**Background**

Airports move bags between check-in, screening and make-up on fixed conveyors that are costly to reroute. We need a driverless indoor vehicle that carries one bag on a cross belt and hands it over sideways to existing stations. It works among people in baggage halls at 5 to 40 °C, with dust, dripping bags and worn concrete.

**Goals**

- Carry one bag of up to 50 kg, lying on a face of up to 800 by 600 mm, and know that it is wholly aboard.
- Hand it over to either side at 0.8 m/s or more. The stations' belts are 400 mm high.
- Travel at 1.8 m/s. Brake from full speed, loaded, within 1.2 m on a level dry floor.
- Turn on the spot within a 1.7 m circle.
- Run 5 hours between charges at an average of 150 W.
- Let staff push a dead vehicle away.

**Constraints**

- Volume: 200 a year.
- Cost aim: 12,000 euros a vehicle for parts and assembly, and 60,000 euros for all tooling.
- Size without a bag: at most 1,500 long, 1,050 wide and 600 mm high. Empty mass: at most 170 kg.
- Ramps to 1:20 and door sills to 5 mm, loaded.
- Existing charging docks meet the vehicle's tail with two contact rows, 45 and 75 mm above the floor, at 48 V and 10 A.
- People will sit on the ends (1,000 N) and pull outward on the upper edges (400 N).
- An emergency stop must be in reach at both ends.
- Standards: ISO 3691-4 for driverless trucks, and EN 619 for the conveyor, which allows gaps of 5 mm at running nips.

# The design

**What the vehicle has to survive**

I plan with 130 kg empty, but adding up the pieces gives about 149 kg, so loads use 199 kg with the bag. Four cases size the machine: a loaded start on a 1:20 ramp, a castor striking a 5 mm sill, a bag whose weight hangs over the deck's edge, and a person sitting on one end.

**Two driven wheels in the middle**

A steered wheel at one end and a fixed axle 425 mm behind the middle would swing the nose about 1.1 m, a 2.2 m circle. Two driven wheels on the middle axle turn the vehicle about itself. The farthest guard corner is then √(592² + 466²) = 753 mm out, a 1.51 m circle. Four twin-wheel castors, 850 by 540 mm apart, carry the rest.

Six rigid contacts would fail on ramps. At the foot of a 1:20 ramp the axle hangs 400 × 450 / 850 × 0.05 = 10.6 mm above the floor. So each wheel sits on a sprung rocker that lets it drop 16.5 mm and rise 11.4 mm.

**Grip without lifting the castors**

The spring gives 5.84 N/mm × 40 mm = 234 N at 316 mm from the pivot. The wheel is 188 mm from it, so it gets 393 N, or about 465 N with the module's own weight. The pivot lies behind the axle and 42 mm above the floor, so braking adds 42/188 = 22% of its force to the wheel's load. A nut on the preload screw trims the spring from the side.

Climbing 1:20 takes 199 × 9.81 × (0.05 + 0.015) = 127 N. Adding 0.8 m/s² makes 286 N, or 11.4 N m a wheel. A 1.27 N m servo through a 12:1 hub reducer gives about 14 N m. At 250 rpm the 160 mm wheel runs 2.1 m/s.

Braking is held to 18 N m a wheel: 450 N / 199 kg = 2.3 m/s², or 0.97 m from full speed. The bag's weight goes to the castors, so it adds mass to stop but no grip.

**A low tub that takes the sill**

The tub is S235 sheet, lasered, folded, located by tabs and welded: a floor, two rails and two bulkheads. Pressings would need tools that 200 a year can't repay.

I estimate 4 kN on one castor at a sill. With the castor swung outward, 4,000 × 155 / 3,400 mm³ = 182 MPa in the castor beam. Local bending at the bolts may raise that to about 300 MPa, so the two castor beams are S355.

The skirts clear the floor by 20.7 mm. Approaching a 1:20 ramp, the nose is 287 mm ahead of the castor's contact and needs 14.4 mm.

**Moving the bag**

The belt is 886 mm wide, which leaves 43 mm beside an 800 mm bag. It slides on an anodised 5052 bed between two 60 mm rollers. Bed friction at 0.3 takes about 150 N and accelerating at 1.5 m/s² another 75 N; at 31 mm radius that is 7 N m. The same servo, a 5:1 gearbox and a 2:1 toothed belt give 11 N m and about 1 m/s.

A motor in line with the roller would stand 60 + 135 + 35 = 230 mm beyond the end plate, past the charging face. I fold it back under the belt instead, with the toothed belt inside the rear guard. At the 28 N m peak that belt pulls 28 / 0.02865 = 977 N, so it must be the 1,000 N grade.

A guide under the belt's front edge runs in grooves in both rollers. Stretching the belt 0.25% gives 4 × 886 × 0.25 = 886 N a run, and rubber lagging grips it. Each nip guard hangs on its roller's bearing blocks, so take-up doesn't change its 3 mm gap.

**A deck that lifts off whole**

Two 6061 beams and two end plates frame the deck, with dowels to line up the drive roller's bearings. Four cleats hold it to the bulkheads and two connectors carry all its leads. The pan drains outside the pedestal. The battery lies in the middle, under the deck; this keeps the vehicle low, but a battery change needs a hoist.

**Guards and covers from cheap tools**

Injection moulds for guards nearly a metre wide would swallow the 60,000 euros. The guards and the front and rear covers are therefore thermoformed ABS, with 2° to 3° of draft, trimmed and drilled by router. Steel limiters take the mounting screws' clamp off the plastic. ABS can't carry a sitter, so folded steel gussets stand inside each guard. Only the small lamp lens is moulded. Rocker and bearing blocks are milled, and roller stubs are turned and then ground after welding.

**Seeing people and bags**

A bought 270° safety scanner is sunk in the nose under a 4.76 mm steel plate, and the cover's V-shaped hump stays behind its view. Five light beams cross the belt; the outer two, at 445 mm from the middle, show a bag that overhangs. A safety controller reads scanner, stops and wheel speed on two channels. A 24 V pack plugged in behind a lid, with a key switch, frees the wheel brakes.

**Power and cables**

A 48 V, 20 Ah pack holds 960 Wh. The power units, except the brake chopper on the floor, stand on one upright plate, and the control units on another. One hybrid cable feeds each motor, and those to the wheels hang in loops that follow the rockers. Leads pass bulkheads and end plates in grommets.

**Building and servicing it**

The tub is welded and coated, then takes castors, drive modules, lamps, scanner, both loaded electronics plates and the battery. Covers close it. The deck is built apart, with its nip guards tight before the belt is tensioned, and is lowered on. Wheels and skirts go on from the side; guards and liners come last. Belt tension is reached by lifting a liner.

**Check against the brief**

- Bag of 50 kg, 800 by 600: met for size and drive. With the bag's weight over a roller and the castors turned inward, it tips with 491 × 0.188 = 92 N m against 532 × 0.245 = 130 N m. That reserve needs the 149 kg and the springs' normal setting; at 130 kg, or with the setting nuts fully in, it would be gone, so the first vehicle must be weighed, ballasted to 149 kg if lighter, and tested. The nuts need a stop at the normal setting, which isn't in the model yet. Without that reserve the far castors would lift a little, but the vehicle can't fall over: as the far wheel's spring slackens, up to 130 × 9.81 × 0.245 = 312 N m holds it down.
- Bag wholly aboard: beams fitted; to be tested with odd shapes.
- Handover to both sides at 400 high: met, 399.5 mm and about 1 m/s.
- Speed: met, 2.1 m/s. Braking: met by calculation, 0.97 m at a friction of 0.5.
- Turning circle: met, 1.51 m.
- Five hours: met, 960 / 150 = 6.4 h with a new pack. Five hours take 750 Wh, 78% of it; whether a worn pack gives that at 5 °C must be worked out from its maker's data.
- Pushing a dead vehicle: brakes release; effort to be tested.
- Size: met, 1,341 by 947 by 515 mm. Mass: met at about 149 kg, to be weighed.
- Ramps: met by calculation. At the foot each wheel keeps 290 N, and driving takes (42 + 10.6) / 188 = 28% of its force off that load, as the wheel hangs lower there. At a friction of 0.5 the two wheels then pull 2 × 0.5 × 290 / 1.14 = 254 N. A 0.8 m/s² start there would need 286 N and slip, so the computer must hold starts at mapped ramps to 0.5 m/s², which needs 127 + 199 × 0.5 = 227 N. That takes a friction of 0.44, not shown for wet or dusty ramps; they need a test, and gentler starts if it is lower. A 1:12 ramp would ground the nose.
- Sills: to be tested. The 4 kN blow is well above the castors' 150 kg rating. The computer must therefore slow the vehicle, loaded or empty, ahead of each mapped sill, so that the blow stays within that rating; the speed has to be found by test before release, and doors will cost time.
- Docks: met, contacts at 45 and 75 mm.
- Sitting and pulling: if one gusset bears the whole sitter, its upper screw takes 1,000 × 142 / 108 = 1,310 N; its flanges' bending, also under the 400 N pull, has to be worked out. The ABS rail between the gussets, and whether an empty vehicle tips under a sitter, are to be tested. At the rear face, with the castors turned inward, 1,000 × 0.192 = 192 N m stands against 532 × 0.4 = 213 N m. That is thin, but past it only the front castors lift: the drive wheels' springs slacken, and even at 130 kg up to 130 × 9.81 × 0.4 = 510 N m keeps the vehicle from falling over. Beside a front ear, 403 mm from the middle, 1,000 × 0.158 = 158 N m beats 532 × 0.245 = 130 N m and lifts the far castors: the castors must move out by more than 18 mm.
- Stops at both ends: met, one on each end face, 383 mm up. Temperature, dust, drips and worn concrete: sealed castors and reducers, drains and sprung wheels; to be tested.
- EN 619 nips: 3 mm at rest, an estimated 4.5 mm under the belt's pull; to be tested. ISO 3691-4: to be tested; no scanner sees behind the tail, so reversing needs a risk assessment first.
- Cost: neither the 12,000 euros a vehicle nor the 60,000 for tooling is costed; both need quotes. Folded sheet, formed plastics and one servo type used three times serve them.
- A weak spot I accept: the hoist for battery, lamps, scanner and drive modules. The toothed belt isn't settled yet: it has 2% in hand at peak before its pretension. The servo gives 1.27 N m at 10 A, so I limit the belt's drive to 22 A: even without losses the roller then gets no more than 1.27 × 2.2 × 10 = 28 N m. That limit must come down until pull and pretension together stay within 1,000 N; the bag needs only 7 N m.

design.py (build123d, millimetres) builds the pieces and their assembly, and ends with product, the parts list, where each made piece names the folder of its shop programs. Its other words: bodies: what moves as one, the first standing still; joins: how the copies of a body hold; joints: a tree, each at 0 in the pose drawn; stops: copies that meet at the end of a range; couples: gears, screws, belts and cables; rolls: how it runs on the floor; springs: their two ends; cables: drawn only; order: each copy with the way it comes from, and how far; show: about six seconds of the product at work; along: threaded on before the wire is fixed; carries: the load of its use; yearly: how many are made in a year; spec: the ratings, loads, sizes and flows of such a product; drives: what moves each axis; tools: tool points with their payload. Part 1 of 5:

FILE: design.py
"""Driverless airport baggage vehicle with a cross belt. The nose points to -x; the origin is on the floor under the drive axle."""
import math
from collections import namedtuple
from functools import cache

from build123d import *


# ---- Stock sheet and threads
THIN, SKIN, SHEET, SKIRT_T, FRAME_T, HEAVY, PLATE_T = 1.21, 1.52, 1.9, 2.28, 3.04, 4.76, 6.35
PITCH = {3: 0.5, 4: 0.7, 5: 0.8, 6: 1, 8: 1.25, 16: 1.5, 19: 1, 22: 1.5}
CLEAR = {3: 3.4, 4: 4.5, 5: 5.5, 6: 6.6, 8: 9}
WIDE, FORMED_HOLE = {5: 6.5, 6: 8.2, 8: 10.5}, 9.5  # holes that take up the scatter of welding, and of forming round a limiter
LIMITER_D, LIMITER_FLANGE = 7, (14, 0.8)  # steel sleeves that take an M5 screw's clamp off the ABS
RAIL_LIMITER, RAIL_HOLE, LINER_HOLE = (6.4, 10), 12.5, 7.5  # the same for M6: bore and outside, its hole in the guard, and the hole over it
CLINCH = {4: (5.4, 7.9, 2), 5: (6.4, 8.7, 2)}  # self-clinching nuts: hole, body, height
WELD_HOLE, WELD_COLLAR = 10.5, (10.4, 0.9)  # a weld nut DIN 929 M8 centres by its collar
WASHERS = {6: (6.4, 18, 1.6), 8: (8.4, 16, 1.6), 10: (10.5, 20, 2)}  # bore, outside, thickness
LOCK_NUTS = {4: (7, 5), 5: (8, 6.2), 6: (10, 7), 8: (13, 9.2), 10: (16, 11.4)}  # across flats, high
HEXAGON_HEADS = {6: (10, 4), 8: (13, 5.3)}
LEAD_IN = 0.5
SIDES = (1, -1)  # the far side first, then the near one
UP, DOWN, AFT, FORE = (0, 0, 1), (0, 0, -1), (1, 0, 0), (-1, 0, 0)

# ---- Tub
SKIRT_Y, SKIRT_TOP, SEAM = 420, 90, 1
NOSE_X, NOSE_R, NOSE_SWEEP, CORNER_R, TAIL_X = -687, 1000, 20, 100, 620
SIDE_FROM, SIDE_TO, TAIL_SEAM_Y, ARC_R, ARCH_R, ARCH_Z = -508, 482, 310, 85, 108, 88
NOSE_POINT = NOSE_X - NOSE_R * (1 / math.cos(math.radians(NOSE_SWEEP)) - 1)
NOSE_CORNER = NOSE_POINT + SKIRT_Y * math.tan(math.radians(NOSE_SWEEP))
FLOOR_Z, FLOOR_T = 23, SKIRT_T
FLOOR_TOP, SKIRT_LOW = FLOOR_Z + FLOOR_T, FLOOR_Z - SKIRT_T
SKIRT_FLANGE, WHEEL_NOTCH, ROCKER_NOTCH, WHEEL_WAY_R = 25, (164, 327), (128, 284), 95  # notches: length and inner y
HOUSING_X, HOUSING_Y, HOUSING_TOP, HOUSING_NOTCH, HOUSING_FOOT = 90, (324, 395), 178, 63, 22  # wheel housings
SKIRT_STUDS = [(x, s * 406) for s in SIDES for x in (-120, 110, 290)]
TAB, TAB_PLAY, RAIL_TAB_X, BULKHEAD_TAB_Y = 20, 0.25, 330, 220  # tabs and slots locate the tub's parts for welding
RAIL_Y, RAIL_TOP, RAIL_HALF, RAIL_FLANGE, RAIL_SCREW_X, RAIL_SCREW_Y = 140, 100, 520, 28, 110, 124
PEDESTAL_X, PEDESTAL_L, PEDESTAL_Y, PEDESTAL_R, PEDESTAL_LOW, DECK_Z = 16, 388, 400, 25, 128, 251
BULKHEAD_X = PEDESTAL_L / 2 - SKIN
BULKHEAD_Y, BULKHEAD_FLANGE = 372, 30
CLEAT, CLEAT_BOLT_OUT, CLEAT_SCREW_Z = (46, 40, 40), 30, 226  # the deck's cleats: out, wide, high
PEDESTAL_SCREW_Y, PEDESTAL_SCREW_Z = 358, (200, 232)
PEDESTAL_TOP, PEDESTAL_FLANGE_Y, PEDESTAL_FLANGE_R = DECK_Z - 0.5, 374, 21  # each side's top flange reaches in under the pan
WAY_HIGH, WAY_LOW, WAY_D = (235, 140), (60, 70), 36  # cable ways in the bulkheads (y, z)
CASTOR_X, CASTOR_Y, CASTOR_D, CASTOR_TRAIL, CASTOR_WELL = 425, 270, 75, 25, 146
CASTOR_BOLTS, CASTOR_PLATE = (60, 80), (85, 100, 8)  # top plate to EN 12532
# A hat section of 3400 mm3 in S355 bears the 4 kN that a castor takes on a 5 mm sill at full speed; its walls stand so far ahead of and behind the castors.
CASTOR_BEAM_X, CASTOR_BEAM_L, CASTOR_BEAM_H, CASTOR_BEAM_LIP, CASTOR_BEAM_R = (-48, 66), 650, 24, 24, 6
BEAM_TOP = RAIL_TOP + FRAME_T
STRAP_Z = 60  # screw of the static strap

# ---- Covers
COVER_WALL, COVER_DRAFT, COVER_EDGE, COVER_LOW = 3, 2, 7, SKIRT_TOP + SEAM
FRONT_TOP, REAR_TOP, RAMP_X, RAMP_TOP, REAR_SEAM = 130, 173, 535, 208, 370
FRONT_END, REAR_START = PEDESTAL_X - PEDESTAL_L / 2 - SEAM, PEDESTAL_X + PEDESTAL_L / 2 + SEAM
HUMP_POINT, HUMP_R, HUMP_TOP, HUMP_LEAN, HUMP_Y = -522, 100, 183, 32, 360
POST_D, POST_SPIGOT, POST_HOLE, LEDGE_Y = 12, (7, 2), 7.2, 408
FRONT_POSTS = [(x, s * 395) for x in (-432, -245) for s in SIDES]
REAR_POSTS = [(x, s * 370) for x in (260, 500) for s in SIDES]
LEDGE_FRONT, LEDGE_REAR = (-150,), (240, 340)
SHORT_POSTS = [*FRONT_POSTS, *[(x, s * LEDGE_Y) for x in LEDGE_FRONT for s in SIDES]]
LONG_POSTS = [*REAR_POSTS, *[(x, s * LEDGE_Y) for x in LEDGE_REAR for s in SIDES]]
HUMP_POSTS = [(-405, s * 20) for s in SIDES]
TAIL_SCREW_Z, TAIL_TAB_Z = (132, 155), 72
LID_X, LID_Z, LID, KEY_X = 93, 210, 58, 43
LID_STRAP = (LID + 12, 32)
KEY_D, KEY_FLATS, RESCUE_D, RESCUE_OFF = 19, 16, 16, 18  # the key switch's flats, and the socket behind the lid

# ---- Lamps, scanner, charge block
LAMP_Z, LAMP_H, LAMP_SWEEP, LAMP_BOARD_R, LAMP_BOSSES, LAMP_BOARD = 55, 16, 64, 72, 56, (76, 24)
BOARD_T = 1.6
SCANNER_X, SCANNER, SCANNER_LOW, SCANNER_TOP, HOOD_TOP, HOOD_D = -557, (106, 102), 34, 134, 180, 88
SCANNER_GUARD_Z = HOOD_TOP + 7  # clears the hood under the weldment's scatter and the deck's load
SCANNER_BACK = SCANNER_X + SCANNER[0] / 2
SCANNER_HOLES, SCANNER_FEET, SCANNER_PLUG_Z = [(s * 35, z) for s in SIDES for z in (55, 85)], [(-545, s * 30) for s in SIDES], 70
CHARGE, CHARGE_Z, CHARGE_HOOD = (124, 72, 30), 60, (90, 24, 22)
CONTACT, CONTACT_ROWS, CONTACT_SINK = (100, 22), 30, 2.3
TERMINAL_T, TERMINAL_OFF, TERMINAL_L = 0.8, 8, 14
CONTACT_HOLES, SLEEVE_D, SLEEVE_FLANGE = 60, 10.5, (14, 1)
CHARGE_HOLES, CHARGE_SINK, CHARGE_SINK_D, CHARGE_CAP = 110, 20, 10, (10.5, 8)  # the block's screws lie between the rows, sunk and capped: 20 of creepage to a contact
CHARGE_LIMITER_D, CHARGE_LIMITER_FLANGE, CHARGE_LIMITER_HOLE = 8, 9.6, 8.3  # steel sleeves take their clamp off the acetal

# ---- Drive modules
WHEEL_D, WHEEL_W, WHEEL_Y, RIM_D, HUB_D, RIM_CIRCLE, RIM_SINK, RIM_SINK_D = 160, 50, 366, 145, 90, 108, 9.5, 11
AXLE_Z = WHEEL_D / 2
ROCKER_Y, ROCKER_T, ROCKER_BOSS, ROCKER_BORE, ROCKER_CIRCLE, ROCKER_ARM, ROCKER_TAIL = 320, 25, 112, 80, 94, 14, 23
ROCKER_MID, TAIL_TOP = ROCKER_Y - ROCKER_T / 2, AXLE_Z + ROCKER_TAIL / 2
# The rocker leads: its pivot lies low and behind the axle, so braking adds 22% of its force to the wheel's load, and driving lifts no castor.
PIVOT_X, PIVOT_Z, PIVOT_D, PIVOT_BORE, BUSH_D, BUSH_FLANGE = 188, 42, 16, 10.2, 18, 1
# The vehicle is rated for ramps to 1:20 and sills to 5 mm. The foot and the crest of such a ramp ask 10.6 of the wheel, which can drop 16.5 and rise 11.4.
DROOP, BUMP = 5, 3.5
PIVOT_GAP = ROCKER_T + 2 * BUSH_FLANGE + 0.6  # the sleeve's length: the lugs are clamped on it, so it alone sets the side play
PIVOT_GRIP, LUG_NOSE = PIVOT_GAP + 2 * PLATE_T, 18
# 5.84 N/mm and 234 N fitted put 465 N on each wheel (290 N at the foot of a ramp), and leave the castors 530 N of the empty vehicle.
SPRING_X, SPRING_D, SPRING_WIRE, SPRING_COILS, SPRING_FREE, SPRING_FITTED = -128, 32, 3.5, 11, 125, 85
GUIDE_SEAT, GUIDE_H, GUIDE_PIN, BUFFER_D, BUFFER_H, BUFFER_STUD = 4, 11, 10, 20, 15, 10
# The preload screw is locked in its bracket, head down, and its head is the bump stop. A nut on it sets the cap: 11.6 further in, which adds 114 N at the wheel, or 15 out.
CAP_SEAT, CAP_BORE, PRELOAD_L, PRELOAD_IN, PRELOAD_OUT = 5, 8.4, 80, 11.6, 15
SPRING_LOW = TAIL_TOP + GUIDE_SEAT
SPRING_TOP, SPRING_BRACKET_W, SPRING_SCREW_Z = SPRING_LOW + SPRING_FITTED, 30, (104, 140)
SPRING_BRACKET_Z = SPRING_TOP + CAP_SEAT + LOCK_NUTS[8][1] + PRELOAD_OUT  # the bracket goes on with the spring free, while the rocker lies on its buffer
BUMP_EDGE = Vector(SPRING_X - BUFFER_D / 2 + 1 - PIVOT_X, 0, TAIL_TOP + GUIDE_H + BUFFER_H - PIVOT_Z)  # from the pivot to the edge of the bump buffer that touches first
PRELOAD_Z = round(PIVOT_Z + BUMP_EDGE.rotate(Axis.Y, BUMP).Z + HEXAGON_HEADS[8][1], 1)
CAP_SPIGOT = round(SPRING_TOP - PRELOAD_IN - PRELOAD_Z, 1)  # it meets the screw's head at the highest preload, so the spring never goes solid
MOTOR, MOTOR_L, MOTOR_PILOT, MOTOR_CIRCLE, MOTOR_SHAFT, MOTOR_FLANGE, MOTOR_PLUG = 60, 135, 50, 70, 14, 8, (-44, 0, -116)  # 60 mm servo flange
MOTOR_FACE = -ROCKER_T - 1
WHEEL_RATIO, GEARBOX_RATIO = 12, 5

# ---- Electrical units
BATTERY, BATTERY_STRAP_W, BATTERY_STUDS, BATTERY_PAD = (240, 200, 170), 40, 278, 7  # the pad is 10 thick when free
BATTERY_LOW, BATTERY_BACK = FLOOR_TOP + SHEET, PEDESTAL_X + BATTERY[0] / 2
BATTERY_TRAY_L, BATTERY_HANDLE, BATTERY_HANDLE_Y = BATTERY_STUDS + 24, (120, 18, 30), 65
BATTERY_PORTS = {"plus": (-60, 160), "minus": (-40, 174), "converter": (-80, 146), "charge plus": (54, 78), "charge minus": (54, 62), "data": (80, 120)}
PANEL_L, PANEL_TOP, UNIT_Z, EAR, EAR_T, SOCKET = 318, 244, 184, 12, 2, 6
# A lip stiffens each plate's top edge, and a tongue at each of its ends is screwed to a brace in the bulkhead.
PANEL_LIP, TONGUE, TONGUE_WAY = 13, (19, 20), 1.5  # tongue: long and high; its way through the bulkhead's flange has this play
BRACE_LOW, BRACE_TENON, BRACE_SCREW_IN, BRACE_SCREW_Z = 222, 12, 22.5, 230
BRACE_Y = RAIL_Y - SKIRT_T - HEAVY / 2
Unit = namedtuple("Unit", "w h depth sockets")
DRIVE = Unit(36, 84, 70, [(7, 30), (7, -10), *[(x, y) for x in (-7, 7) for y in (10, -20, -30)]])
BUS_COLUMNS = (6, -7, -20)  # the fuse box's outlets for drives 1, 2 and 3
FUSE = Unit(56, 84, 56, [*[(x, y) for x in (*BUS_COLUMNS, 19) for y in (30, -10)], *[(x, y) for x in (6, 19) for y in (10, -24)], (19, -36)])
CONTACTOR = Unit(44, 84, 56, [(0, 30), (0, 20), (-14, 10), *[(14, y) for y in (30, 10, -10, -30)]])
PRECHARGE = Unit(22, 84, 56, [(0, y) for y in (10, -10, -30)])
CONVERTER = Unit(40, 84, 70, [(7, 30), (-7, 10), (0, -38)])
COMPUTER = Unit(110, 84, 50, [(0, 30), (-30, 30), (-30, 10), (-30, -10), (0, -38)])
SAFETY = Unit(45, 84, 70, [(x, y) for x in (-7, 7) for y in (30, 20, 10, -10, -30)])
CHOPPER = Unit(80, 90, 40, [(-20, -11)])
RADIO = Unit(100, 56, 22, [(-30, 0), (30, 12), (30, -12)])
SOUNDER = Unit(56, 56, 22, [(-20, 0)])
DRIVE_X, FUSE_X, CONTACTOR_X, PRECHARGE_X, CONVERTER_X, COMPUTER_X, SAFETY_X, BOARD_X = (-123, -80, -37), 16, 73, 113, 151, -78, 12, 105
CHOPPER_AT, SOUNDER_AT = (110, -215), (-295, -62)
RADIO_Y, RADIO_Z, ANTENNA, ANTENNA_Y, ANTENNA_Z = -150, 335, (20, 60, 4), -180, 425  # an antenna stands behind each guard's plastic face, outside all metal
# Heavy-duty connectors of size 10B part the deck's leads from the chassis: flange, its holes, the pan's cut-out, then housing and hood with their heights.
PLUG_FLANGE, PLUG_HOLES, PLUG_CUT_OUT, PLUG_BODY, PLUG_BASE_H, PLUG_HOOD_H = (93, 43, 4), (83, 32), (66, 35), (73, 43), 29, 45
PLUG_X, PLUG_Y, PLUG_INSERT, PLUG_GLAND, PLUG_PIN, LEVER = 152, 320, (64, 34, 15), (66, 20, 6), (6, 4, 8), (30, 32, 2)  # pins: d, length, from the seam
BOARD, BOARD_HOLES, STANDOFF = (120, 100), (110, 90), 10
BOARD_PLUGS = {"supply": (-38, 0), "computer": (40, -10), "safety": (40, 10), "front beams": (5, 34), "rear beams": (-20, 34),
               "front lamps": (30, -34), "sounder": (5, -34), "rear lamps": (-20, -34)}
PLUG_H, LAMP_LEADS, CLIP_H = 7, 5, 7

# ---- Deck
DECK_FRONT, DECK_REAR = -490, 444
DECK_X, DECK_L = (DECK_FRONT + DECK_REAR) / 2, DECK_REAR - DECK_FRONT
ROLLER_Y, ROLLER_Z, ROLLER_D, BELT_W, BELT_T = 433, 367, 60, 886, 2.5
TUBE_D, TUBE_WALL = 56, 4  # 900 N in each run of the belt bow it 0.4 and tilt its journals 5 minutes
VEE, VEE_IN, VEE_PLAY = (8, 5, 5), 14, 1.5  # K8 guide under the belt's front edge: root, tip, height
VEE_X, VEE_WAY = DECK_X - BELT_W / 2 + VEE_IN, 14
BED_Z, BED_T, BED_Y, BED_NOSE_R, BED_FLANGE, BED_END, BED_SINK = ROLLER_Z + ROLLER_D / 2, FRAME_T, 386, 6, 30, 2, 0.2
FOOT_Y, PAN_Y = 378, 451
LIP_Y, LIP_TOP = 455, 337.5  # each lip stays 3 from the belt, and 4.5 under the belt's rated pull, where EN 619 allows 5
NIP_TOP_T, NIP_WALL, NIP_BOX_Y, NIP_BOX_H, NIP_SCREW_IN, NIP_WAY, NIP_SPACER = 3, 1.6, (376, 441), 29, (24, 48), 11, (20, 75, 10)
PLATE_TOP, PLATE_GAP = 400, 2.5  # the end plates shut the guards to within this gap
DECK_BEAM, DECK_BEAM_Y, PAN_SCREW_X = (20, 40), 200, (-400, 380)
BEAM_SCREW_Z = (DECK_Z + SHEET + 11, DECK_Z + SHEET + 30)
BEAM_DOWEL_Z = sum(BEAM_SCREW_Z) / 2  # a pin in each end of both beams sets the end plates, and so the drive roller's bearings, in line
BED_RAIL, BED_RAIL_Y, BED_RAIL_SCREW, BED_SCREW_IN, RAIL_NOTCH = (16, 32), 250, 20, 12, 4
BED_FROM, BED_TO, FILLER_FROM, FILLER_TO = VEE_X + VEE_WAY / 2, DECK_REAR - BED_END, DECK_FRONT + BED_END, VEE_X - VEE_WAY / 2
BED_SCREW_X, FILLER_SCREW_X = (BED_FROM + BED_SCREW_IN, BED_TO - BED_SCREW_IN), FILLER_FROM + 7
DECK_WAY_Y, DECK_WAY_Z, DECK_WAY_D = 242, 290, 30
PAN_HATCH_X, PAN_HATCH_Y, PAN_HATCH_PITCH, PAN_HATCH_ROWS, PAN_HATCH_RIM = 329, -322, 67, 84, 10  # under the belt's motor
PAN_COLLAR, DRAIN_D, DRAINS = 12, 10, [(x, s * y) for x in (-440, 400) for y in (100, 250) for s in SIDES]  # what leaks from a bag leaves outside the pedestal
BEARING_BORE, BEARING_D, BEARING_W, BEARING_SPLIT, BEARING_RELIEF = 20, 42, 12, 27, 32  # 6004
BEARING_FLOAT = 0.5  # each way, for the scatter of sawn lengths
BEARING_POCKET = BEARING_W + 2 * BEARING_FLOAT
BLOCK_T, BLOCK_R, BLOCK_TAIL, BLOCK_BOLT, BLOCK_BOLTS, TAKE_UP = 21, 26.5, 56, 34, 24, (-12, 8)  # the blocks stand 3 from the belt's edges
TRAMMEL_HOLE = (3.5, 2.5)  # in each block's nose, for the gauge that sets the rollers parallel
BED_EAR_Y, BED_RELIEF = 403, 3  # bed and filler lap over the blocks, so that the corners stay shut at any take-up
DOWEL, DOWEL_FIT, DOWEL_IN, DOWELS = (3, 12), 3.1, 40, 42  # two pins locate each block of the drive roller
STUB_FLANGE, STUB_SPIGOT, STUB_GAP, GROOVED_L = 5.5, 15, 1.5, 28
TUBE_L = DECK_L - 2 * (BLOCK_T + STUB_GAP + STUB_FLANGE) - GROOVED_L
JACK_BAR, JACK_LUG_Y, JACK_L, JACK_OUT = (25, 20, 40), 355, 60, 4
TOOTH_PITCH, SMALL_TEETH, LARGE_TEETH, BELT_TEETH, TOOTHED_W, PITCH_DEPTH = 5, 18, 36, 75, 25, 0.57  # HTD 5M
PULLEY_X, PULLEY_HUB, PULLEY_L, SMALL_BORE, LARGE_BORE, KEY, KEY_L = DECK_REAR + 8, 8, 38, 14, 15, 5, 25
GEARBOX_L, GEARBOX_SHAFT_L, GEARBOX_Z, GEARBOX_SLOT = 60, 35, 293, 4
GEARBOX_PILOT, GEARBOX_BOLTS = MOTOR_PILOT, MOTOR_CIRCLE / math.sqrt(2)  # 60 mm servo flange
SMALL_R, LARGE_R = (n * TOOTH_PITCH / math.tau for n in (SMALL_TEETH, LARGE_TEETH))
FREE_RUN = (BELT_TEETH * TOOTH_PITCH - math.pi * (SMALL_R + LARGE_R)) / 4
PULLEY_CENTRES = FREE_RUN + math.sqrt(FREE_RUN ** 2 - (LARGE_R - SMALL_R) ** 2 / 2)
GEARBOX_Y = -ROLLER_Y + math.sqrt(PULLEY_CENTRES ** 2 - (ROLLER_Z - GEARBOX_Z) ** 2)
FRONT_STAY, FRONT_STAY_Z, REAR_STAY, REAR_STAY_Z = 20, 264, 30, 285
FRONT_STAY_X, REAR_STAY_X, STAY_OVER = DECK_FRONT + FRONT_STAY / 2, DECK_REAR + PLATE_T + REAR_STAY / 2, 12

# ---- Guards, each drawn with +x pointing away from the belt
Guard = namedtuple("Guard", "turn face rim peak round ear_top ear_foot")
FRONT = Guard(180, 555, -DECK_FRONT, 502, 28, 425, 403)
REAR = Guard(0, 592, DECK_REAR, 542, 35, 403, 385)
GUARDS = (FRONT, REAR)
GUARD_Y, GUARD_LOW, CREASE_Z, KNEE_Z, GUARD_RAIL, GUARD_TOP, TIP_Z = 466, 245, 342, 402, 482, 512, 515
GUARD_WALL, GUARD_EDGE, RIM_GAP = 3.5, 8, 1.2
GUARD_DRAFT = 3
TAPER = math.tan(math.radians(GUARD_DRAFT))
BRACKET_Y, BRACKET_SCREW_Z, BRACKET_FOOT, BRACKET_SCREW_IN = 285, (270, 378), 21, 26
BRACKET_W, BRACKET_WEB, BRACKET_TOP, BRACKET_HEEL_Z = 27, 16, 392, 350
BRACKET_NECK, BRACKET_HEEL = {FRONT: 516, REAR: 536}, {FRONT: 540, REAR: 486}  # x of the web's inner edge under the rail, and of its outer corner
STOP_POST_D, STOP_POST_AT = 20, (-27, 350)
LINER_LEG_Y, LINER_LEG_Z = 362, 386
BEAM_SLOTS, SLOT, CELL_SCREWS = [(-445, 32), (-240, 18), (0, 18), (240, 18), (445, 32)], (24, 5), 18  # (y, way up the liner)
EAR_PLATE, EAR_IN, BEAM_HOLE = (36, 26), 29, 6.5
SWITCH_Z, SWITCH_HOLE, LEGEND_D, LEGEND_T = 383, 22.5, 66, 0.8  # 22 mm controls
SELECTOR_Y, RESET_Y, FRONT_STOP_Y, MAIN_SWITCH_Y, CONTROL_PANEL, CONTROL_PANEL_Y = -60, -5, 54, 302, (152, 62), -8
FRONT_SWITCHES, REAR_SWITCHES = (SELECTOR_Y, RESET_Y, FRONT_STOP_Y), (0, MAIN_SWITCH_Y)
SWITCH_NOTCH, MAIN_SWITCH_HOLES = (3.2, 12.85), 48  # the key notch of IEC 60947-5-1, and the main switch's four-hole fixing
HATCH_Y, HATCH_TOP, HATCH_SCREW, WINDOW_Y, WINDOW_ARC = 230, 287, (515, 200), 53, (56, 4)
OPENING_Y, OPENING_Z, CAMERA_SCREW_Y, CAMERA_SCREW_Z = 170, (250, 276), 63, 284
BAG, BAG_X, BAG_Y, BAG_R = (595, 400, 230), 82, -150, 45

LOW, HIGH = (Align.CENTER, Align.CENTER, Align.MIN), (Align.CENTER, Align.CENTER, Align.MAX)


# ================================================================ Helpers
def tan(degrees):
    return math.tan(math.radians(degrees))


def seat(point, way):
    """A place on a face, its z pointing out of the face."""
    return Plane(point, z_dir=way).location


def grid(dx, dy, z=0.0):
    return [Pos(a * dx / 2, b * dy / 2, z) for a in SIDES for b in SIDES]


def ring(d, count, z=0.0, start=0):
    return [Rot(0, 0, start + 360 * k / count) * Pos(d / 2, 0, z) for k in range(count)]


def flipped(places):
    return [p * Rot(180, 0, 0) for p in places]


def holes(places, d, depth, above=0.0):
    """Round holes down from each place, in the part being built."""
    with Locations(*[p * Pos(0, 0, above) for p in places]):
        Cylinder(d / 2, depth + above, align=HIGH, mode=Mode.SUBTRACT)


def blind_threads(places, d, depth):
    """Tapped blind holes, drilled three pitches deeper."""
    holes(places, d, depth)
    holes(places, round(d - PITCH[d], 1), depth + 3 * PITCH[d])


def round_corners(sketch, points, radius):
    fillet([sketch.vertices().sort_by_distance((*p, 0))[0] for p in points], radius)


def folded(points, t, radii=None):
    """Section of a sheet with one face through the points and the metal on their left; bends have an inside radius of t."""
    line = [Vector(p) for p in points]
    ways = [(b - a).normalized() for a, b in zip(line, line[1:])]
    lefts = [Vector(-w.Y, w.X) for w in ways]
    other = [p + (a + b) * (t / (1 + a.dot(b))) for p, a, b in zip(line, [lefts[0], *lefts], [*lefts, lefts[-1]])]
    with BuildSketch() as section:
        Polygon(*line, *other[::-1], align=None)
        for k, radius in enumerate(radii or [t] * (len(line) - 2), 1):
            inner, outer = (other[k], line[k]) if ways[k - 1].cross(ways[k]).Z > 0 else (line[k], other[k])
            round_corners(section, [(inner.X, inner.Y)], radius)
            round_corners(section, [(outer.X, outer.Y)], radius + t)
    return section.sketch


def turned(*profile):
    """A solid of revolution about z from (radius, z) points."""
    with BuildPart() as part:
        with BuildSketch(Plane.XZ):
            Polygon(*profile, align=None)
        revolve(axis=Axis.Z)
    return part.part


def creases(part):
    """The edges at which two faces meet at an angle."""
    sides = {}
    for face in part.faces():
        for edge in face.edges():
            sides.setdefault(edge, []).append(face.normal_at(edge @ 0.5))
    return ShapeList(edge for edge, normals in sides.items() if len(normals) == 2 and normals[0].dot(normals[1]) < 0.999)


def mirrored(half):
    """A closed outline from its half on +x."""
    return [*half, *[(-x, y) for x, y in half[::-1]]]


# ================================================================ Places
AXLES = [Plane((0, s * ROCKER_Y, AXLE_Z), x_dir=AFT, z_dir=(0, s, 0)).location for s in SIDES]
WHEEL_SEAT = WHEEL_Y - WHEEL_W / 2 - ROCKER_Y
ROCKERS = [Plane((0, s * ROCKER_MID - ROCKER_T / 2, AXLE_Z), x_dir=AFT, z_dir=(0, -1, 0)).location for s in SIDES]
PIVOTS = [seat((PIVOT_X, s * ROCKER_MID, PIVOT_Z), (0, s, 0)) for s in SIDES]
LUG_YS = [s * (ROCKER_MID + k * (PIVOT_GAP + PLATE_T) / 2) for s in SIDES for k in SIDES]
HOUSINGS = [Rot(0, 0, 90 - 90 * s) for s in SIDES]
HOUSING_FEET = [Pos(e * (HOUSING_X + HOUSING_FOOT - 9), sum(HOUSING_Y) / 2, FLOOR_TOP + SKIN) for e in SIDES]
HOUSING_SEATS = [at * p for at in HOUSINGS for p in HOUSING_FEET]
GEARBOX = Plane((DECK_REAR, GEARBOX_Y, GEARBOX_Z), x_dir=(0, -1, 0), z_dir=AFT).location
MOTORS = [*[axle * Pos(0, 0, MOTOR_FACE) for axle in AXLES], GEARBOX * Pos(0, 0, -GEARBOX_L)]
CASTORS = [Pos(x * CASTOR_X, s * CASTOR_Y, RAIL_TOP) for x in (-1, 1) for s in SIDES]
BULKHEADS = [Pos(PEDESTAL_X, 0, 0) * Rot(0, 0, turn) * Pos(BULKHEAD_X, 0, 0) for turn in (180, 0)]
BULKHEAD_FRONT, BULKHEAD_REAR = PEDESTAL_X - BULKHEAD_X, PEDESTAL_X + BULKHEAD_X
DECK_BOLTS = [(PEDESTAL_X + e * (BULKHEAD_X + CLEAT_BOLT_OUT), s * DECK_BEAM_Y) for e in (-1, 1) for s in SIDES]
CLEATS = [at * Pos(0, s * DECK_BEAM_Y, 0) for at in BULKHEADS for s in SIDES]
BRACES = [at * Pos(0, s * BRACE_Y, 0) for at in BULKHEADS for s in SIDES]
BRACE_SEATS = [seat((PEDESTAL_X + e * (BULKHEAD_X - BRACE_SCREW_IN), s * RAIL_Y, BRACE_SCREW_Z), (0, s, 0)) for s in SIDES for e in SIDES]
CLEAT_SEATS = [at * seat((HEAVY, 0, CLEAT_SCREW_Z), AFT) for at in CLEATS]
NOSE_CENTRE = NOSE_CORNER + CORNER_R * tan(45 - NOSE_SWEEP / 2)
NOSE_LAMP, TAIL_LAMP = 135 - NOSE_SWEEP / 2, 48
LAMPS = [Pos(x, s * (SKIRT_Y - CORNER_R), LAMP_Z) * Rot(0, 0, s * angle) for x, angle in ((NOSE_CENTRE, NOSE_LAMP), (TAIL_X - CORNER_R, TAIL_LAMP)) for s in SIDES]
LAMP_BOARD_AT = Plane.YZ.offset(LAMP_BOARD_R).location
CHARGE_AT = Plane.YZ.location * Pos(0, CHARGE_Z, TAIL_X)
CHARGE_SEATS = [Pos(s * CHARGE_HOLES / 2, 0, 0) for s in SIDES]
TAIL_WALL = Plane((TAIL_X, 0, COVER_LOW), x_dir=(0, 1, 0), z_dir=(1, 0, tan(COVER_DRAFT))).location
TAIL_SEATS = [TAIL_WALL * Pos(0, z - COVER_LOW, 0) for z in TAIL_SCREW_Z]
LID_AT = Plane((LID_X, -PEDESTAL_Y, LID_Z), x_dir=AFT, z_dir=(0, -1, 0)).location
KEY_AT, RESCUE_AT = LID_AT * Pos(KEY_X - LID_X, 0, 0), LID_AT * Pos(RESCUE_OFF, 0, -SKIN)
PEDESTAL_SEATS = [seat((PEDESTAL_X + e * PEDESTAL_L / 2, s * PEDESTAL_SCREW_Y, z), (e, 0, 0)) for s in SIDES for e in (-1, 1) for z in PEDESTAL_SCREW_Z]


def on_panel(side, x):
    """A place on the outer face of the control plate (side 1) or the power plate (side -1)."""
    return Plane((x, side * RAIL_Y, UNIT_Z), x_dir=AFT, z_dir=(0, side, 0)).location * Rot(0, 0, 90 + 90 * side)


POWER_UNITS = [(unit, on_panel(-1, x)) for unit, x in (*[(DRIVE, x) for x in DRIVE_X], (CONTACTOR, CONTACTOR_X), (FUSE, FUSE_X), (CONVERTER, CONVERTER_X), (PRECHARGE, PRECHARGE_X))]
CONTROL_UNITS = [(COMPUTER, on_panel(1, COMPUTER_X)), (SAFETY, on_panel(1, SAFETY_X))]
FLOOR_UNITS = [(CHOPPER, Pos(*CHOPPER_AT, FLOOR_TOP)), (SOUNDER, Pos(*SOUNDER_AT, FLOOR_TOP))]
RADIO_AT = (RADIO, Plane((DECK_FRONT - PLATE_T, RADIO_Y, RADIO_Z), x_dir=(0, -1, 0), z_dir=FORE).location)
DECK_PLUGS = [Plane((PLUG_X, s * PLUG_Y, DECK_Z), x_dir=(0, 1, 0), z_dir=DOWN).location for s in SIDES]
PLUG_SEATS = [at * p for at in DECK_PLUGS for p in grid(*PLUG_HOLES, PLUG_FLANGE[2])]
PAN_HATCH = Plane((PAN_HATCH_X, PAN_HATCH_Y, DECK_Z), x_dir=AFT, z_dir=DOWN).location
PAN_HATCH_SEATS = [*grid(3 * PAN_HATCH_PITCH, PAN_HATCH_ROWS, SKIN), *grid(PAN_HATCH_PITCH, PAN_HATCH_ROWS, SKIN)]
BOARD_AT = on_panel(1, BOARD_X) * Pos(0, 0, STANDOFF - SKIRT_T)
BATTERY_SEATS = [Pos(PEDESTAL_X + e * BATTERY_STUDS / 2, 0, BATTERY_LOW + SHEET) for e in (-1, 1)]
BUFFERS, SPRING_CAPS = ([Pos(SPRING_X, s * ROCKER_MID, z) for s in SIDES] for z in (FLOOR_TOP, SPRING_TOP))


def ears(units):
    return [at * Pos(0, s * (unit.h + EAR) / 2, EAR_T) for unit, at in units for s in SIDES]


BED_RAILS = [Pos(DECK_X, y, BED_Z - BED_T) for y in (-BED_RAIL_Y, 0, BED_RAIL_Y)]
BED_SEATS = [Pos(x, s * BED_RAIL_Y, BED_Z) for x in BED_SCREW_X for s in SIDES]
FILLER_SEATS = [Pos(FILLER_SCREW_X, s * BED_RAIL_Y, BED_Z - BED_T + SKIRT_T) for s in SIDES]
FRAME_HOLES = [*[((p := (rail * Pos(0, 0, -BED_RAIL_SCREW)).position).Y, p.Z) for rail in BED_RAILS], *[(s * DECK_BEAM_Y, z) for s in SIDES for z in BEAM_SCREW_Z]]
ENDS = [(-1, DECK_FRONT), (1, DECK_REAR)]
# Each bearing's place lies on an end plate's inner face, z toward the belt, x toward the belt's middle; the drive roller's first.
BEARINGS = [Plane((x, s * ROLLER_Y, ROLLER_Z), x_dir=(0, -s, 0), z_dir=(-e, 0, 0)).location for s in (-1, 1) for e, x in ENDS]
ROLLERS = [seat((DECK_X + GROOVED_L / 2, s * ROLLER_Y, ROLLER_Z), AFT) for s in (-1, 1)]
NIP_GUARDS = [Pos(DECK_X, 0, 0) * Rot(0, 0, 90 - 90 * s) for s in (-1, 1)]
NIP_GUARD_Z = ROLLER_Z - BLOCK_R - NIP_SPACER[2]
NIP_ENDS = [e * (DECK_L - BLOCK_T) / 2 for e in SIDES]
NIP_FEET = [seat((x, ROLLER_Y - y, NIP_GUARD_Z - NIP_TOP_T), DOWN) for x in NIP_ENDS for y in NIP_SCREW_IN]
NIP_SEATS = [at * p for at in NIP_GUARDS for p in NIP_FEET]
BRACKET_HOLES = [(s * BRACKET_Y, z) for s in SIDES for z in BRACKET_SCREW_Z]
DOWEL_HOLES = [(DOWEL_IN - ROLLER_Y, ROLLER_Z + s * DOWELS / 2) for s in SIDES]
BEAM_DOWEL_HOLES = [(s * DECK_BEAM_Y, BEAM_DOWEL_Z) for s in SIDES]
STUBS = [at * Pos(0, 0, BLOCK_T + STUB_GAP + STUB_FLANGE) * Rot(180, 0, 0) for at in BEARINGS]
LARGE_PULLEY = Plane((PULLEY_X, -ROLLER_Y, ROLLER_Z), x_dir=(0, 1, 0), z_dir=AFT).location
SMALL_PULLEY = Plane((PULLEY_X, GEARBOX_Y, GEARBOX_Z), x_dir=(0, 1, 0), z_dir=AFT).location


def outside(points, lift=0.0):
    """Seats at (y, z) on the outer faces of both end plates, the front one first."""
    return [seat((x + e * (PLATE_T + lift), y, z), (e, 0, 0)) for e, x in ENDS for y, z in points]


def block_bolts(y):
    return [(y, ROLLER_Z + s * BLOCK_BOLTS / 2) for s in SIDES]


def lean(g):
    """Degrees by which a guard's liner leans back."""
    return math.degrees(math.atan2(g.peak - g.rim, TIP_Z - KNEE_Z))


def on_liner(g, y, up):
    """A place on the liner's back, so far up from its knee: x across, y up the slope, z toward the belt."""
    return Plane((g.rim, y, KNEE_Z), x_dir=(0, -1, 0), z_dir=(-1, 0, tan(lean(g)))).location * Pos(0, up, 0)


def rail_z(g, x):
    return GUARD_RAIL + (g.face - x) * TAPER


def sill_z(g, x):
    return GUARD_LOW - (g.face - x) * TAPER


def on_rail(g, x, y):
    return seat((x, y, rail_z(g, x)), (TAPER, 0, 1))


def on_sill(g, x, y):
    return seat((x, y, sill_z(g, x)), (TAPER, 0, -1))


def on_ear(g, side):
    """The middle of an ear's inner cheek."""
    out = Vector(0, -side * (GUARD_TOP - GUARD_RAIL), g.ear_top - g.ear_foot).normalized()
    back = Vector(-1, 0, 0) + out * TAPER
    middle = Vector(g.face, side * (g.ear_top + g.ear_foot) / 2, (GUARD_RAIL + GUARD_TOP) / 2)
    return Plane(middle + back * EAR_IN, x_dir=back * -side, z_dir=out + Vector(TAPER, 0, 0)).location * Pos(0, 1, 0)


def on_face(g, y):
    return Plane.YZ.location * Pos(y, SWITCH_Z, g.face)


def placed(g, places):
    return [Rot(0, 0, g.turn) * p for p in places]


def on_guards(places):
    return [p for g in GUARDS for p in placed(g, places(g))]


def rail_seats(g):
    return [on_rail(g, g.face - BRACKET_SCREW_IN, s * BRACKET_Y) for s in SIDES]


def sill_seats(g):
    return [on_sill(g, g.rim + PLATE_T + BRACKET_FOOT, s * BRACKET_Y) for s in SIDES]


def cell_places(g):
    return [on_liner(g, y, up) for y, up in BEAM_SLOTS]


def pair(places, z):
    return [p * Pos(s * CELL_SCREWS / 2, 0, z) for p in places for s in SIDES]


HATCH_SEATS = [on_sill(FRONT, HATCH_SCREW[0], s * HATCH_SCREW[1]) for s in SIDES]
MAIN_SWITCH_SEATS = [on_face(REAR, MAIN_SWITCH_Y) * p for p in grid(MAIN_SWITCH_HOLES, MAIN_SWITCH_HOLES)]
ANTENNAS = [Plane((e * (g.face - GUARD_WALL), ANTENNA_Y, ANTENNA_Z), x_dir=(0, -e, 0), z_dir=(-e, 0, 0)).location for (e, _), g in zip(ENDS, GUARDS)]
STOPS = [*placed(FRONT, [on_face(FRONT, FRONT_STOP_Y) * Pos(0, 0, SKIN + LEGEND_T)]), on_face(REAR, 0) * Pos(0, 0, LEGEND_T)]


# ================================================================ Welded tub
def plan(inset):
    """The chassis seen from above."""
    corners = [(TAIL_X, -SKIRT_Y), (TAIL_X, SKIRT_Y), (NOSE_CORNER, SKIRT_Y), (NOSE_CORNER, -SKIRT_Y)]
    with BuildSketch() as outline:
        Polygon(*corners[:3], (NOSE_POINT, 0), corners[3], align=None)
        round_corners(outline, corners, CORNER_R)
        round_corners(outline, [(NOSE_POINT, 0)], NOSE_R)
        offset(amount=-inset)
    return outline.sketch


def make_floor_plate():
    web = FRAME_T / 2
    with BuildPart() as plate:
        with BuildSketch(Plane.XY.offset(FLOOR_Z)):
            add(plan(SKIRT_T))
            with GridLocations(2 * CASTOR_X, 2 * CASTOR_Y, 2, 2):
                Circle(CASTOR_WELL / 2, mode=Mode.SUBTRACT)
            with GridLocations(0, 2 * SKIRT_Y, 1, 2):  # the wheels draw out sideways
                for length, y in (WHEEL_NOTCH, ROCKER_NOTCH):
                    RectangleRounded(length, 2 * (SKIRT_Y - y), 10, mode=Mode.SUBTRACT)
            with Locations(*[((SIDE_FROM + SIDE_TO) / 2, s * SKIRT_Y) for s in SIDES]):  # room for the side skirts' bends
                Rectangle(SIDE_TO - SIDE_FROM, 4 * SKIRT_T + 1, mode=Mode.SUBTRACT)
            for x, y in SKIRT_STUDS:
                SlotCenterPoint((x, math.copysign(SKIRT_Y, y)), (x, y), CLEAR[5], mode=Mode.SUBTRACT)
            with Locations((PEDESTAL_X, 0)):  # the battery's tray shuts this window
                RectangleRounded(BATTERY[0] - 30, BATTERY[1] - 40, 25, mode=Mode.SUBTRACT)
            with Locations((BULKHEAD_REAR + 4.5, 0)):  # the static strap hangs through
                RectangleRounded(9, 24, 2, mode=Mode.SUBTRACT)
            with GridLocations(2 * RAIL_TAB_X, 2 * (RAIL_Y - web), 2, 2):  # slots for the tabs of rails, bulkheads and lugs
                Rectangle(TAB + TAB_PLAY, FRAME_T + TAB_PLAY, mode=Mode.SUBTRACT)
            with Locations(*[(PEDESTAL_X + e * (BULKHEAD_X - web), s * BULKHEAD_TAB_Y) for e in SIDES for s in SIDES]):
                Rectangle(FRAME_T + TAB_PLAY, TAB + TAB_PLAY, mode=Mode.SUBTRACT)
            with Locations(*[(PIVOT_X, y) for y in LUG_YS]):
                Rectangle(TAB + TAB_PLAY, PLATE_T + TAB_PLAY, mode=Mode.SUBTRACT)
            with Locations(*SHORT_POSTS, *LONG_POSTS):
                Circle(POST_HOLE / 2, mode=Mode.SUBTRACT)
        extrude(amount=FLOOR_T)
        holes(ears(FLOOR_UNITS), CLINCH[4][0], 10)
        holes(HOUSING_SEATS, CLINCH[5][0], 10)
        holes([Pos(x, y, FLOOR_TOP) for x, y in SCANNER_FEET], CLEAR[5], 10)
        holes([*BATTERY_SEATS, *BUFFERS], 6, 10)  # self-clinching studs
    return plate.part


def make_frame_rail():
    with BuildPart() as rail:
        extrude(Plane.YZ * folded([(RAIL_Y, FLOOR_TOP), (RAIL_Y, RAIL_TOP), (RAIL_Y - RAIL_FLANGE, RAIL_TOP)], FRAME_T), RAIL_HALF, both=True)
        holes([Pos(s * RAIL_SCREW_X, RAIL_SCREW_Y, RAIL_TOP) for s in SIDES], CLINCH[5][0], FRAME_T)
        holes([Pos(s * CASTOR_X, RAIL_SCREW_Y, RAIL_TOP) for s in SIDES], CLEAR[6], FRAME_T)  # setting pins for the castor beams
        with Locations(*[(s * RAIL_TAB_X, RAIL_Y - FRAME_T / 2, FLOOR_Z) for s in SIDES]):
            Box(TAB, FRAME_T, FLOOR_T, align=LOW)
    return rail.part


def make_bulkhead():
    """End wall of the pedestal, its outer face on x = 0; the top flange carries the deck."""
    inner, shoulder = SKIRT_Y - SKIRT_T, SKIRT_TOP - 4
    with BuildPart() as wall:
        extrude(Plane.XZ * folded([(0, FLOOR_TOP), (0, DECK_Z), (-BULKHEAD_FLANGE, DECK_Z)], FRAME_T), BULKHEAD_Y, both=True)
        with BuildSketch(Plane.YZ):
            Polygon(*mirrored([(inner, FLOOR_TOP), (inner, shoulder)]), align=None)
        extrude(amount=-FRAME_T)
        with BuildSketch(Plane.YZ):
            with Locations(*[(s * (RAIL_Y - RAIL_FLANGE / 2), 0) for s in SIDES]):  # notches over the rails
                Rectangle(RAIL_FLANGE + 0.4, 2 * RAIL_TOP + 0.4)
            with Locations(*[(s * y, z) for s in SIDES for y, z in (WAY_HIGH, WAY_LOW)]):
                Circle(WAY_D / 2)
        extrude(amount=-FRAME_T, mode=Mode.SUBTRACT)
        with Locations(*[(-FRAME_T / 2, s * BULKHEAD_TAB_Y, FLOOR_Z) for s in SIDES]):
            Box(FRAME_T, TAB, FLOOR_T, align=LOW)
        with BuildSketch(Plane.XY.offset(DECK_Z)):  # notches that place the braces and pass the electronics plates' tongues
            near, far = BRACE_Y - HEAVY / 2, RAIL_Y + TONGUE_WAY
            with Locations(*[(PANEL_L / 2 + TONGUE[0] + TONGUE_WAY - BULKHEAD_X, s * (near + far) / 2) for s in SIDES]):
                Rectangle(BULKHEAD_FLANGE, far - near, align=(Align.MAX, Align.CENTER))
        extrude(amount=-FRAME_T, mode=Mode.SUBTRACT)
        holes([seat((0, s * DECK_BEAM_Y, CLEAT_SCREW_Z), AFT) for s in SIDES], WELD_HOLE, FRAME_T)
        holes([seat((0, s * ROCKER_MID, z), AFT) for s in SIDES for z in SPRING_SCREW_Z], CLEAR[6], FRAME_T)
        holes([seat((0, 0, STRAP_Z), AFT), *[seat((0, s * PEDESTAL_SCREW_Y, z), AFT) for s in SIDES for z in PEDESTAL_SCREW_Z]], CLINCH[5][0], FRAME_T)
    return wall.part


def make_plate_brace():
    """Welded under a bulkhead's flange, with its tenon against the side of the notch there; it holds the top of an electronics plate."""
    back, tip, under, clear = -FRAME_T, -BULKHEAD_FLANGE, DECK_Z - FRAME_T, FRAME_T + 1
    with BuildPart() as brace:
        with BuildSketch(Plane.XZ) as outline:
            Polygon((tip, BRACE_LOW), (back, BRACE_LOW), (back, under - clear), (back - clear, under), (tip + BRACE_TENON, under), (tip + BRACE_TENON, DECK_Z - 1), (tip, DECK_Z - 1), align=None)
            round_corners(outline, [(tip, BRACE_LOW)], 3)
        extrude(amount=HEAVY / 2, both=True)
        holes([seat((-BRACE_SCREW_IN, HEAVY / 2, BRACE_SCREW_Z), (0, 1, 0))], 5, HEAVY)
    return brace.part


def make_castor_beam():
    (front, rear), lip = CASTOR_BEAM_X, CASTOR_BEAM_H - FRAME_T
    line = [(front - CASTOR_BEAM_LIP, lip), (front, lip), (front, 0), (rear, 0), (rear, lip), (rear + CASTOR_BEAM_LIP, lip)]
    with BuildPart() as beam:
        extrude(Plane.XZ * folded(line, FRAME_T, [CASTOR_BEAM_R] * 4), CASTOR_BEAM_L / 2, both=True)
        holes([Pos(0, s * CASTOR_Y, 0) * p for s in SIDES for p in grid(*CASTOR_BOLTS, FRAME_T)], WELD_HOLE, FRAME_T)
        holes([Pos(0, s * RAIL_SCREW_Y, FRAME_T) for s in SIDES], CLEAR[6], FRAME_T)  # pinned to the rails for welding
        holes([Pos(x + CASTOR_X, y, FRAME_T) for x, y in HUMP_POSTS], POST_HOLE, FRAME_T)
    return beam.part


def make_pivot_lug():
    back, foot, tip = BULKHEAD_REAR - FRAME_T - PIVOT_X, FLOOR_TOP - PIVOT_Z, FLOOR_Z - PIVOT_Z
    with BuildPart() as lug:
        with BuildSketch() as outline:
            Polygon((-LUG_NOSE, foot), (-TAB / 2, foot), (-TAB / 2, tip), (TAB / 2, tip), (TAB / 2, foot), (back, foot), (back, LUG_NOSE), (-LUG_NOSE, LUG_NOSE), align=None)
            round_corners(outline, [(-LUG_NOSE, LUG_NOSE)], LUG_NOSE)
            Circle(PIVOT_BORE / 2, mode=Mode.SUBTRACT)
        extrude(amount=PLATE_T / 2, both=True)
    return lug.part

def make_wheel_housing():
    """Keeps what the tyre throws off from the electrics; its wall straddles the reducer."""
    (inner, outer), relief = HOUSING_Y, 3 * SKIN
    half, top, low = HOUSING_X - relief, HOUSING_TOP - relief, FLOOR_TOP + relief
    with BuildPart() as housing:
        with BuildSketch(Plane.XZ.offset(-inner)):
            Polygon(*mirrored([(half, low), (half, top)]), align=None)
            SlotCenterPoint((0, 0), (0, AXLE_Z + 5), 2 * HOUSING_NOTCH, mode=Mode.SUBTRACT)
        extrude(amount=-SKIN)
        extrude(Plane.YZ * folded([(outer, HOUSING_TOP), (inner, HOUSING_TOP), (inner, top - 2)], SKIN), half, both=True)
        with BuildPart() as end:
            extrude(Pos(0, 0, low) * folded([(half - 2, inner), (HOUSING_X, inner), (HOUSING_X, outer)], SKIN), top - low, dir=UP)
            foot = folded([(HOUSING_X - SKIN, low + 2), (HOUSING_X - SKIN, FLOOR_TOP), (HOUSING_X + HOUSING_FOOT, FLOOR_TOP)], SKIN)
            extrude(Plane.XZ.offset(-outer) * foot, outer - inner - 20, dir=(0, -1, 0))
        mirror(end.part, Plane.YZ)
        holes(HOUSING_FEET, CLEAR[5], SKIN)
    return housing.part


def lamp_window():
    """The slot for a lens, square to the skirt all along."""
    end = LAMP_SWEEP / 2 - math.degrees(LAMP_H / 2 / CORNER_R)
    with BuildPart() as window:
        with BuildSketch(Plane.XZ.rotated((0, 0, -end))):
            with Locations((CORNER_R, 0)):
                Rectangle(12, LAMP_H)
        revolve(axis=Axis.Z, revolution_arc=2 * end)
        with Locations(*[Rot(0, 0, s * end) * Pos(CORNER_R, 0, 0) * Rot(0, 90, 0) for s in SIDES]):
            Cylinder(LAMP_H / 2, 10)
    return window.part


def make_nose_skirt():
    line = [(SIDE_FROM, SKIRT_Y), (NOSE_CORNER, SKIRT_Y), (NOSE_POINT, 0), (NOSE_CORNER, -SKIRT_Y), (SIDE_FROM, -SKIRT_Y)]
    with BuildPart() as skirt:
        extrude(Pos(0, 0, SKIRT_LOW) * folded(line, SKIRT_T, [r - SKIRT_T for r in (CORNER_R, NOSE_R, CORNER_R)]), SKIRT_TOP - SKIRT_LOW)
        add([at * lamp_window() for at in LAMPS[:2]], mode=Mode.SUBTRACT)
    return skirt.part


def make_tail_skirt():
    with BuildPart() as skirt:
        with BuildSketch(Plane.YZ.offset(TAIL_X)):
            Polygon(*mirrored([(TAIL_SEAM_Y - SEAM, SKIRT_LOW), (TAIL_SEAM_Y - SEAM, SKIRT_TOP)]), align=None)
        extrude(amount=SKIRT_T, dir=FORE)
        holes([CHARGE_AT * p for p in CHARGE_SEATS], CLINCH[5][0], SKIRT_T)
        holes([CHARGE_AT * p for p in grid(CONTACT_HOLES, CONTACT_ROWS)], 26, SKIRT_T)  # air round the live screws
    return skirt.part


def make_far_tail_corner():
    line = [(TAIL_X, TAIL_SEAM_Y), (TAIL_X, SKIRT_Y), (SIDE_TO, SKIRT_Y)]
    with BuildPart() as corner:
        extrude(Pos(0, 0, SKIRT_LOW) * folded(line, SKIRT_T, [CORNER_R - SKIRT_T]), SKIRT_TOP - SKIRT_LOW, dir=UP)
        add(LAMPS[2] * lamp_window(), mode=Mode.SUBTRACT)
    return corner.part


def make_near_tail_corner():
    with BuildPart() as corner:
        add(mirror(make_far_tail_corner(), Plane.XZ, mode=Mode.PRIVATE))
    return corner.part


def make_far_side_skirt():
    """Its flange slides under the floor, and its three studs into slots there."""
    section = folded([(SKIRT_Y - SKIRT_FLANGE, SKIRT_LOW), (SKIRT_Y, SKIRT_LOW), (SKIRT_Y, SKIRT_TOP)], SKIRT_T)
    with BuildPart() as skirt:
        extrude(Plane.YZ.offset((SIDE_FROM + SIDE_TO) / 2) * section, (SIDE_TO - SIDE_FROM) / 2 - SEAM, both=True)
        with BuildSketch(Plane.XZ.offset(-SKIRT_Y)):
            for start in (-40, 184):  # two arcs mark the wheel
                SlotArc(Edge.make_circle(ARC_R, Plane.XY.shift_origin((0, ARCH_Z, 0)), start, start + 36), 2.5)
        extrude(amount=SKIRT_T, both=True, mode=Mode.SUBTRACT)
        holes([Pos(x, y, FLOOR_Z) for x, y in SKIRT_STUDS], 5, SKIRT_T)
    return skirt.part


def make_near_side_skirt():
    with BuildPart() as skirt:
        add(mirror(make_far_side_skirt(), Plane.XZ, mode=Mode.PRIVATE))
    return skirt.part


def make_tail_tab():
    low, high = TAIL_TAB_Z - COVER_LOW, TAIL_SCREW_Z[1] + 10 - COVER_LOW
    with BuildPart() as tab:
        with BuildSketch():
            with Locations((0, (low + high) / 2)):
                RectangleRounded(24, high - low, 2)
        extrude(amount=-SKIRT_T)
        holes([Pos(0, z - COVER_LOW, 0) for z in TAIL_SCREW_Z], CLINCH[5][0], SKIRT_T)
    return tab.part


def post(length):
    """Its spigot places it for welding, and its shoulder sets its height."""
    with BuildPart() as part:
        Cylinder(POST_D / 2, length, align=LOW)
        Cylinder(POST_SPIGOT[0] / 2, POST_SPIGOT[1], align=HIGH)
        blind_threads([Pos(0, 0, length)], 5, 13)
    return part.part


def make_short_post():
    return post(FRONT_TOP - COVER_WALL - FLOOR_TOP)


def make_long_post():
    return post(REAR_TOP - COVER_WALL - FLOOR_TOP)


def make_hump_post():
    """Stands through the cover, so that the scanner guard is clamped on steel."""
    return post(SCANNER_GUARD_Z - BEAM_TOP)


# ================================================================ Covers
COVER_RUN_OUT = 15  # the forming tools reach this far below the rim


def cover_base(outline, inset, top):
    """A drafted prism on a plan outline, from below the rim up to top."""
    low = COVER_LOW - COVER_RUN_OUT
    with BuildPart() as base:
        with BuildSketch(Plane.XY.offset(low)):
            add(outline)
            offset(amount=COVER_RUN_OUT * tan(COVER_DRAFT) - inset)
        extrude(amount=top - low, taper=COVER_DRAFT)
    return base.part


@cache
def front_cover_body(inset):
    back, sunk = FRONT_END + 170, 10
    with BuildSketch() as outline:
        add(plan(0.001))
        split(bisect_by=Plane.YZ.offset(back), keep=Keep.BOTTOM)
        round_corners(outline, [(back, s * SKIRT_Y) for s in SIDES], 20)
    with BuildPart() as body:
        add(cover_base(outline.sketch, inset, FRONT_TOP - inset))
        fillet(body.edges().group_by(Axis.Z)[-1], COVER_EDGE - inset)
        with BuildSketch(Plane.XY.offset(FRONT_TOP - sunk)) as vee:  # the hump leaves the scanner its 270 degrees
            wings = [(HUMP_POINT + HUMP_Y, s * HUMP_Y) for s in SIDES]
            tips = [(back - 25, s * HUMP_Y) for s in SIDES]
            Polygon((HUMP_POINT, 0), wings[1], tips[1], tips[0], wings[0], align=None)
            round_corners(vee, [(HUMP_POINT, 0)], HUMP_R)
            round_corners(vee, [*wings, *tips], 52)
            offset(amount=sunk * tan(HUMP_LEAN) - inset / math.cos(math.radians(HUMP_LEAN)), kind=Kind.INTERSECTION)
        extrude(amount=HUMP_TOP - inset - FRONT_TOP + sunk, taper=HUMP_LEAN)
        fillet([e for e in creases(body.part) if e.center().Z > FRONT_TOP + 5], 10 - inset)
        fillet([e for e in creases(body.part) if e.center().Z > COVER_LOW], 6 + inset)
    return body.part


FRONT_COVER_SEATS, HUMP_SEATS, HUMP_HOLE = [Pos(x, y, FRONT_TOP) for x, y in FRONT_POSTS], [Pos(x, y, HUMP_TOP) for x, y in HUMP_POSTS], POST_D + 3


def scanner_window():
    return Pos(SCANNER_X, 0) * scanner_outline(2)


def make_front_cover():
    with BuildPart() as cover:
        add(front_cover_body(0))
        add(front_cover_body(COVER_WALL), mode=Mode.SUBTRACT)
        split(bisect_by=Plane.XY.offset(COVER_LOW))
        split(bisect_by=Plane.YZ.offset(FRONT_END), keep=Keep.BOTTOM)
        extrude(Pos(0, 0, FRONT_TOP) * scanner_window(), 2 * COVER_WALL, both=True, mode=Mode.SUBTRACT)
        holes(FRONT_COVER_SEATS, FORMED_HOLE, COVER_WALL + 1)
        holes(HUMP_SEATS, HUMP_HOLE, COVER_WALL + 1)
    return cover.part
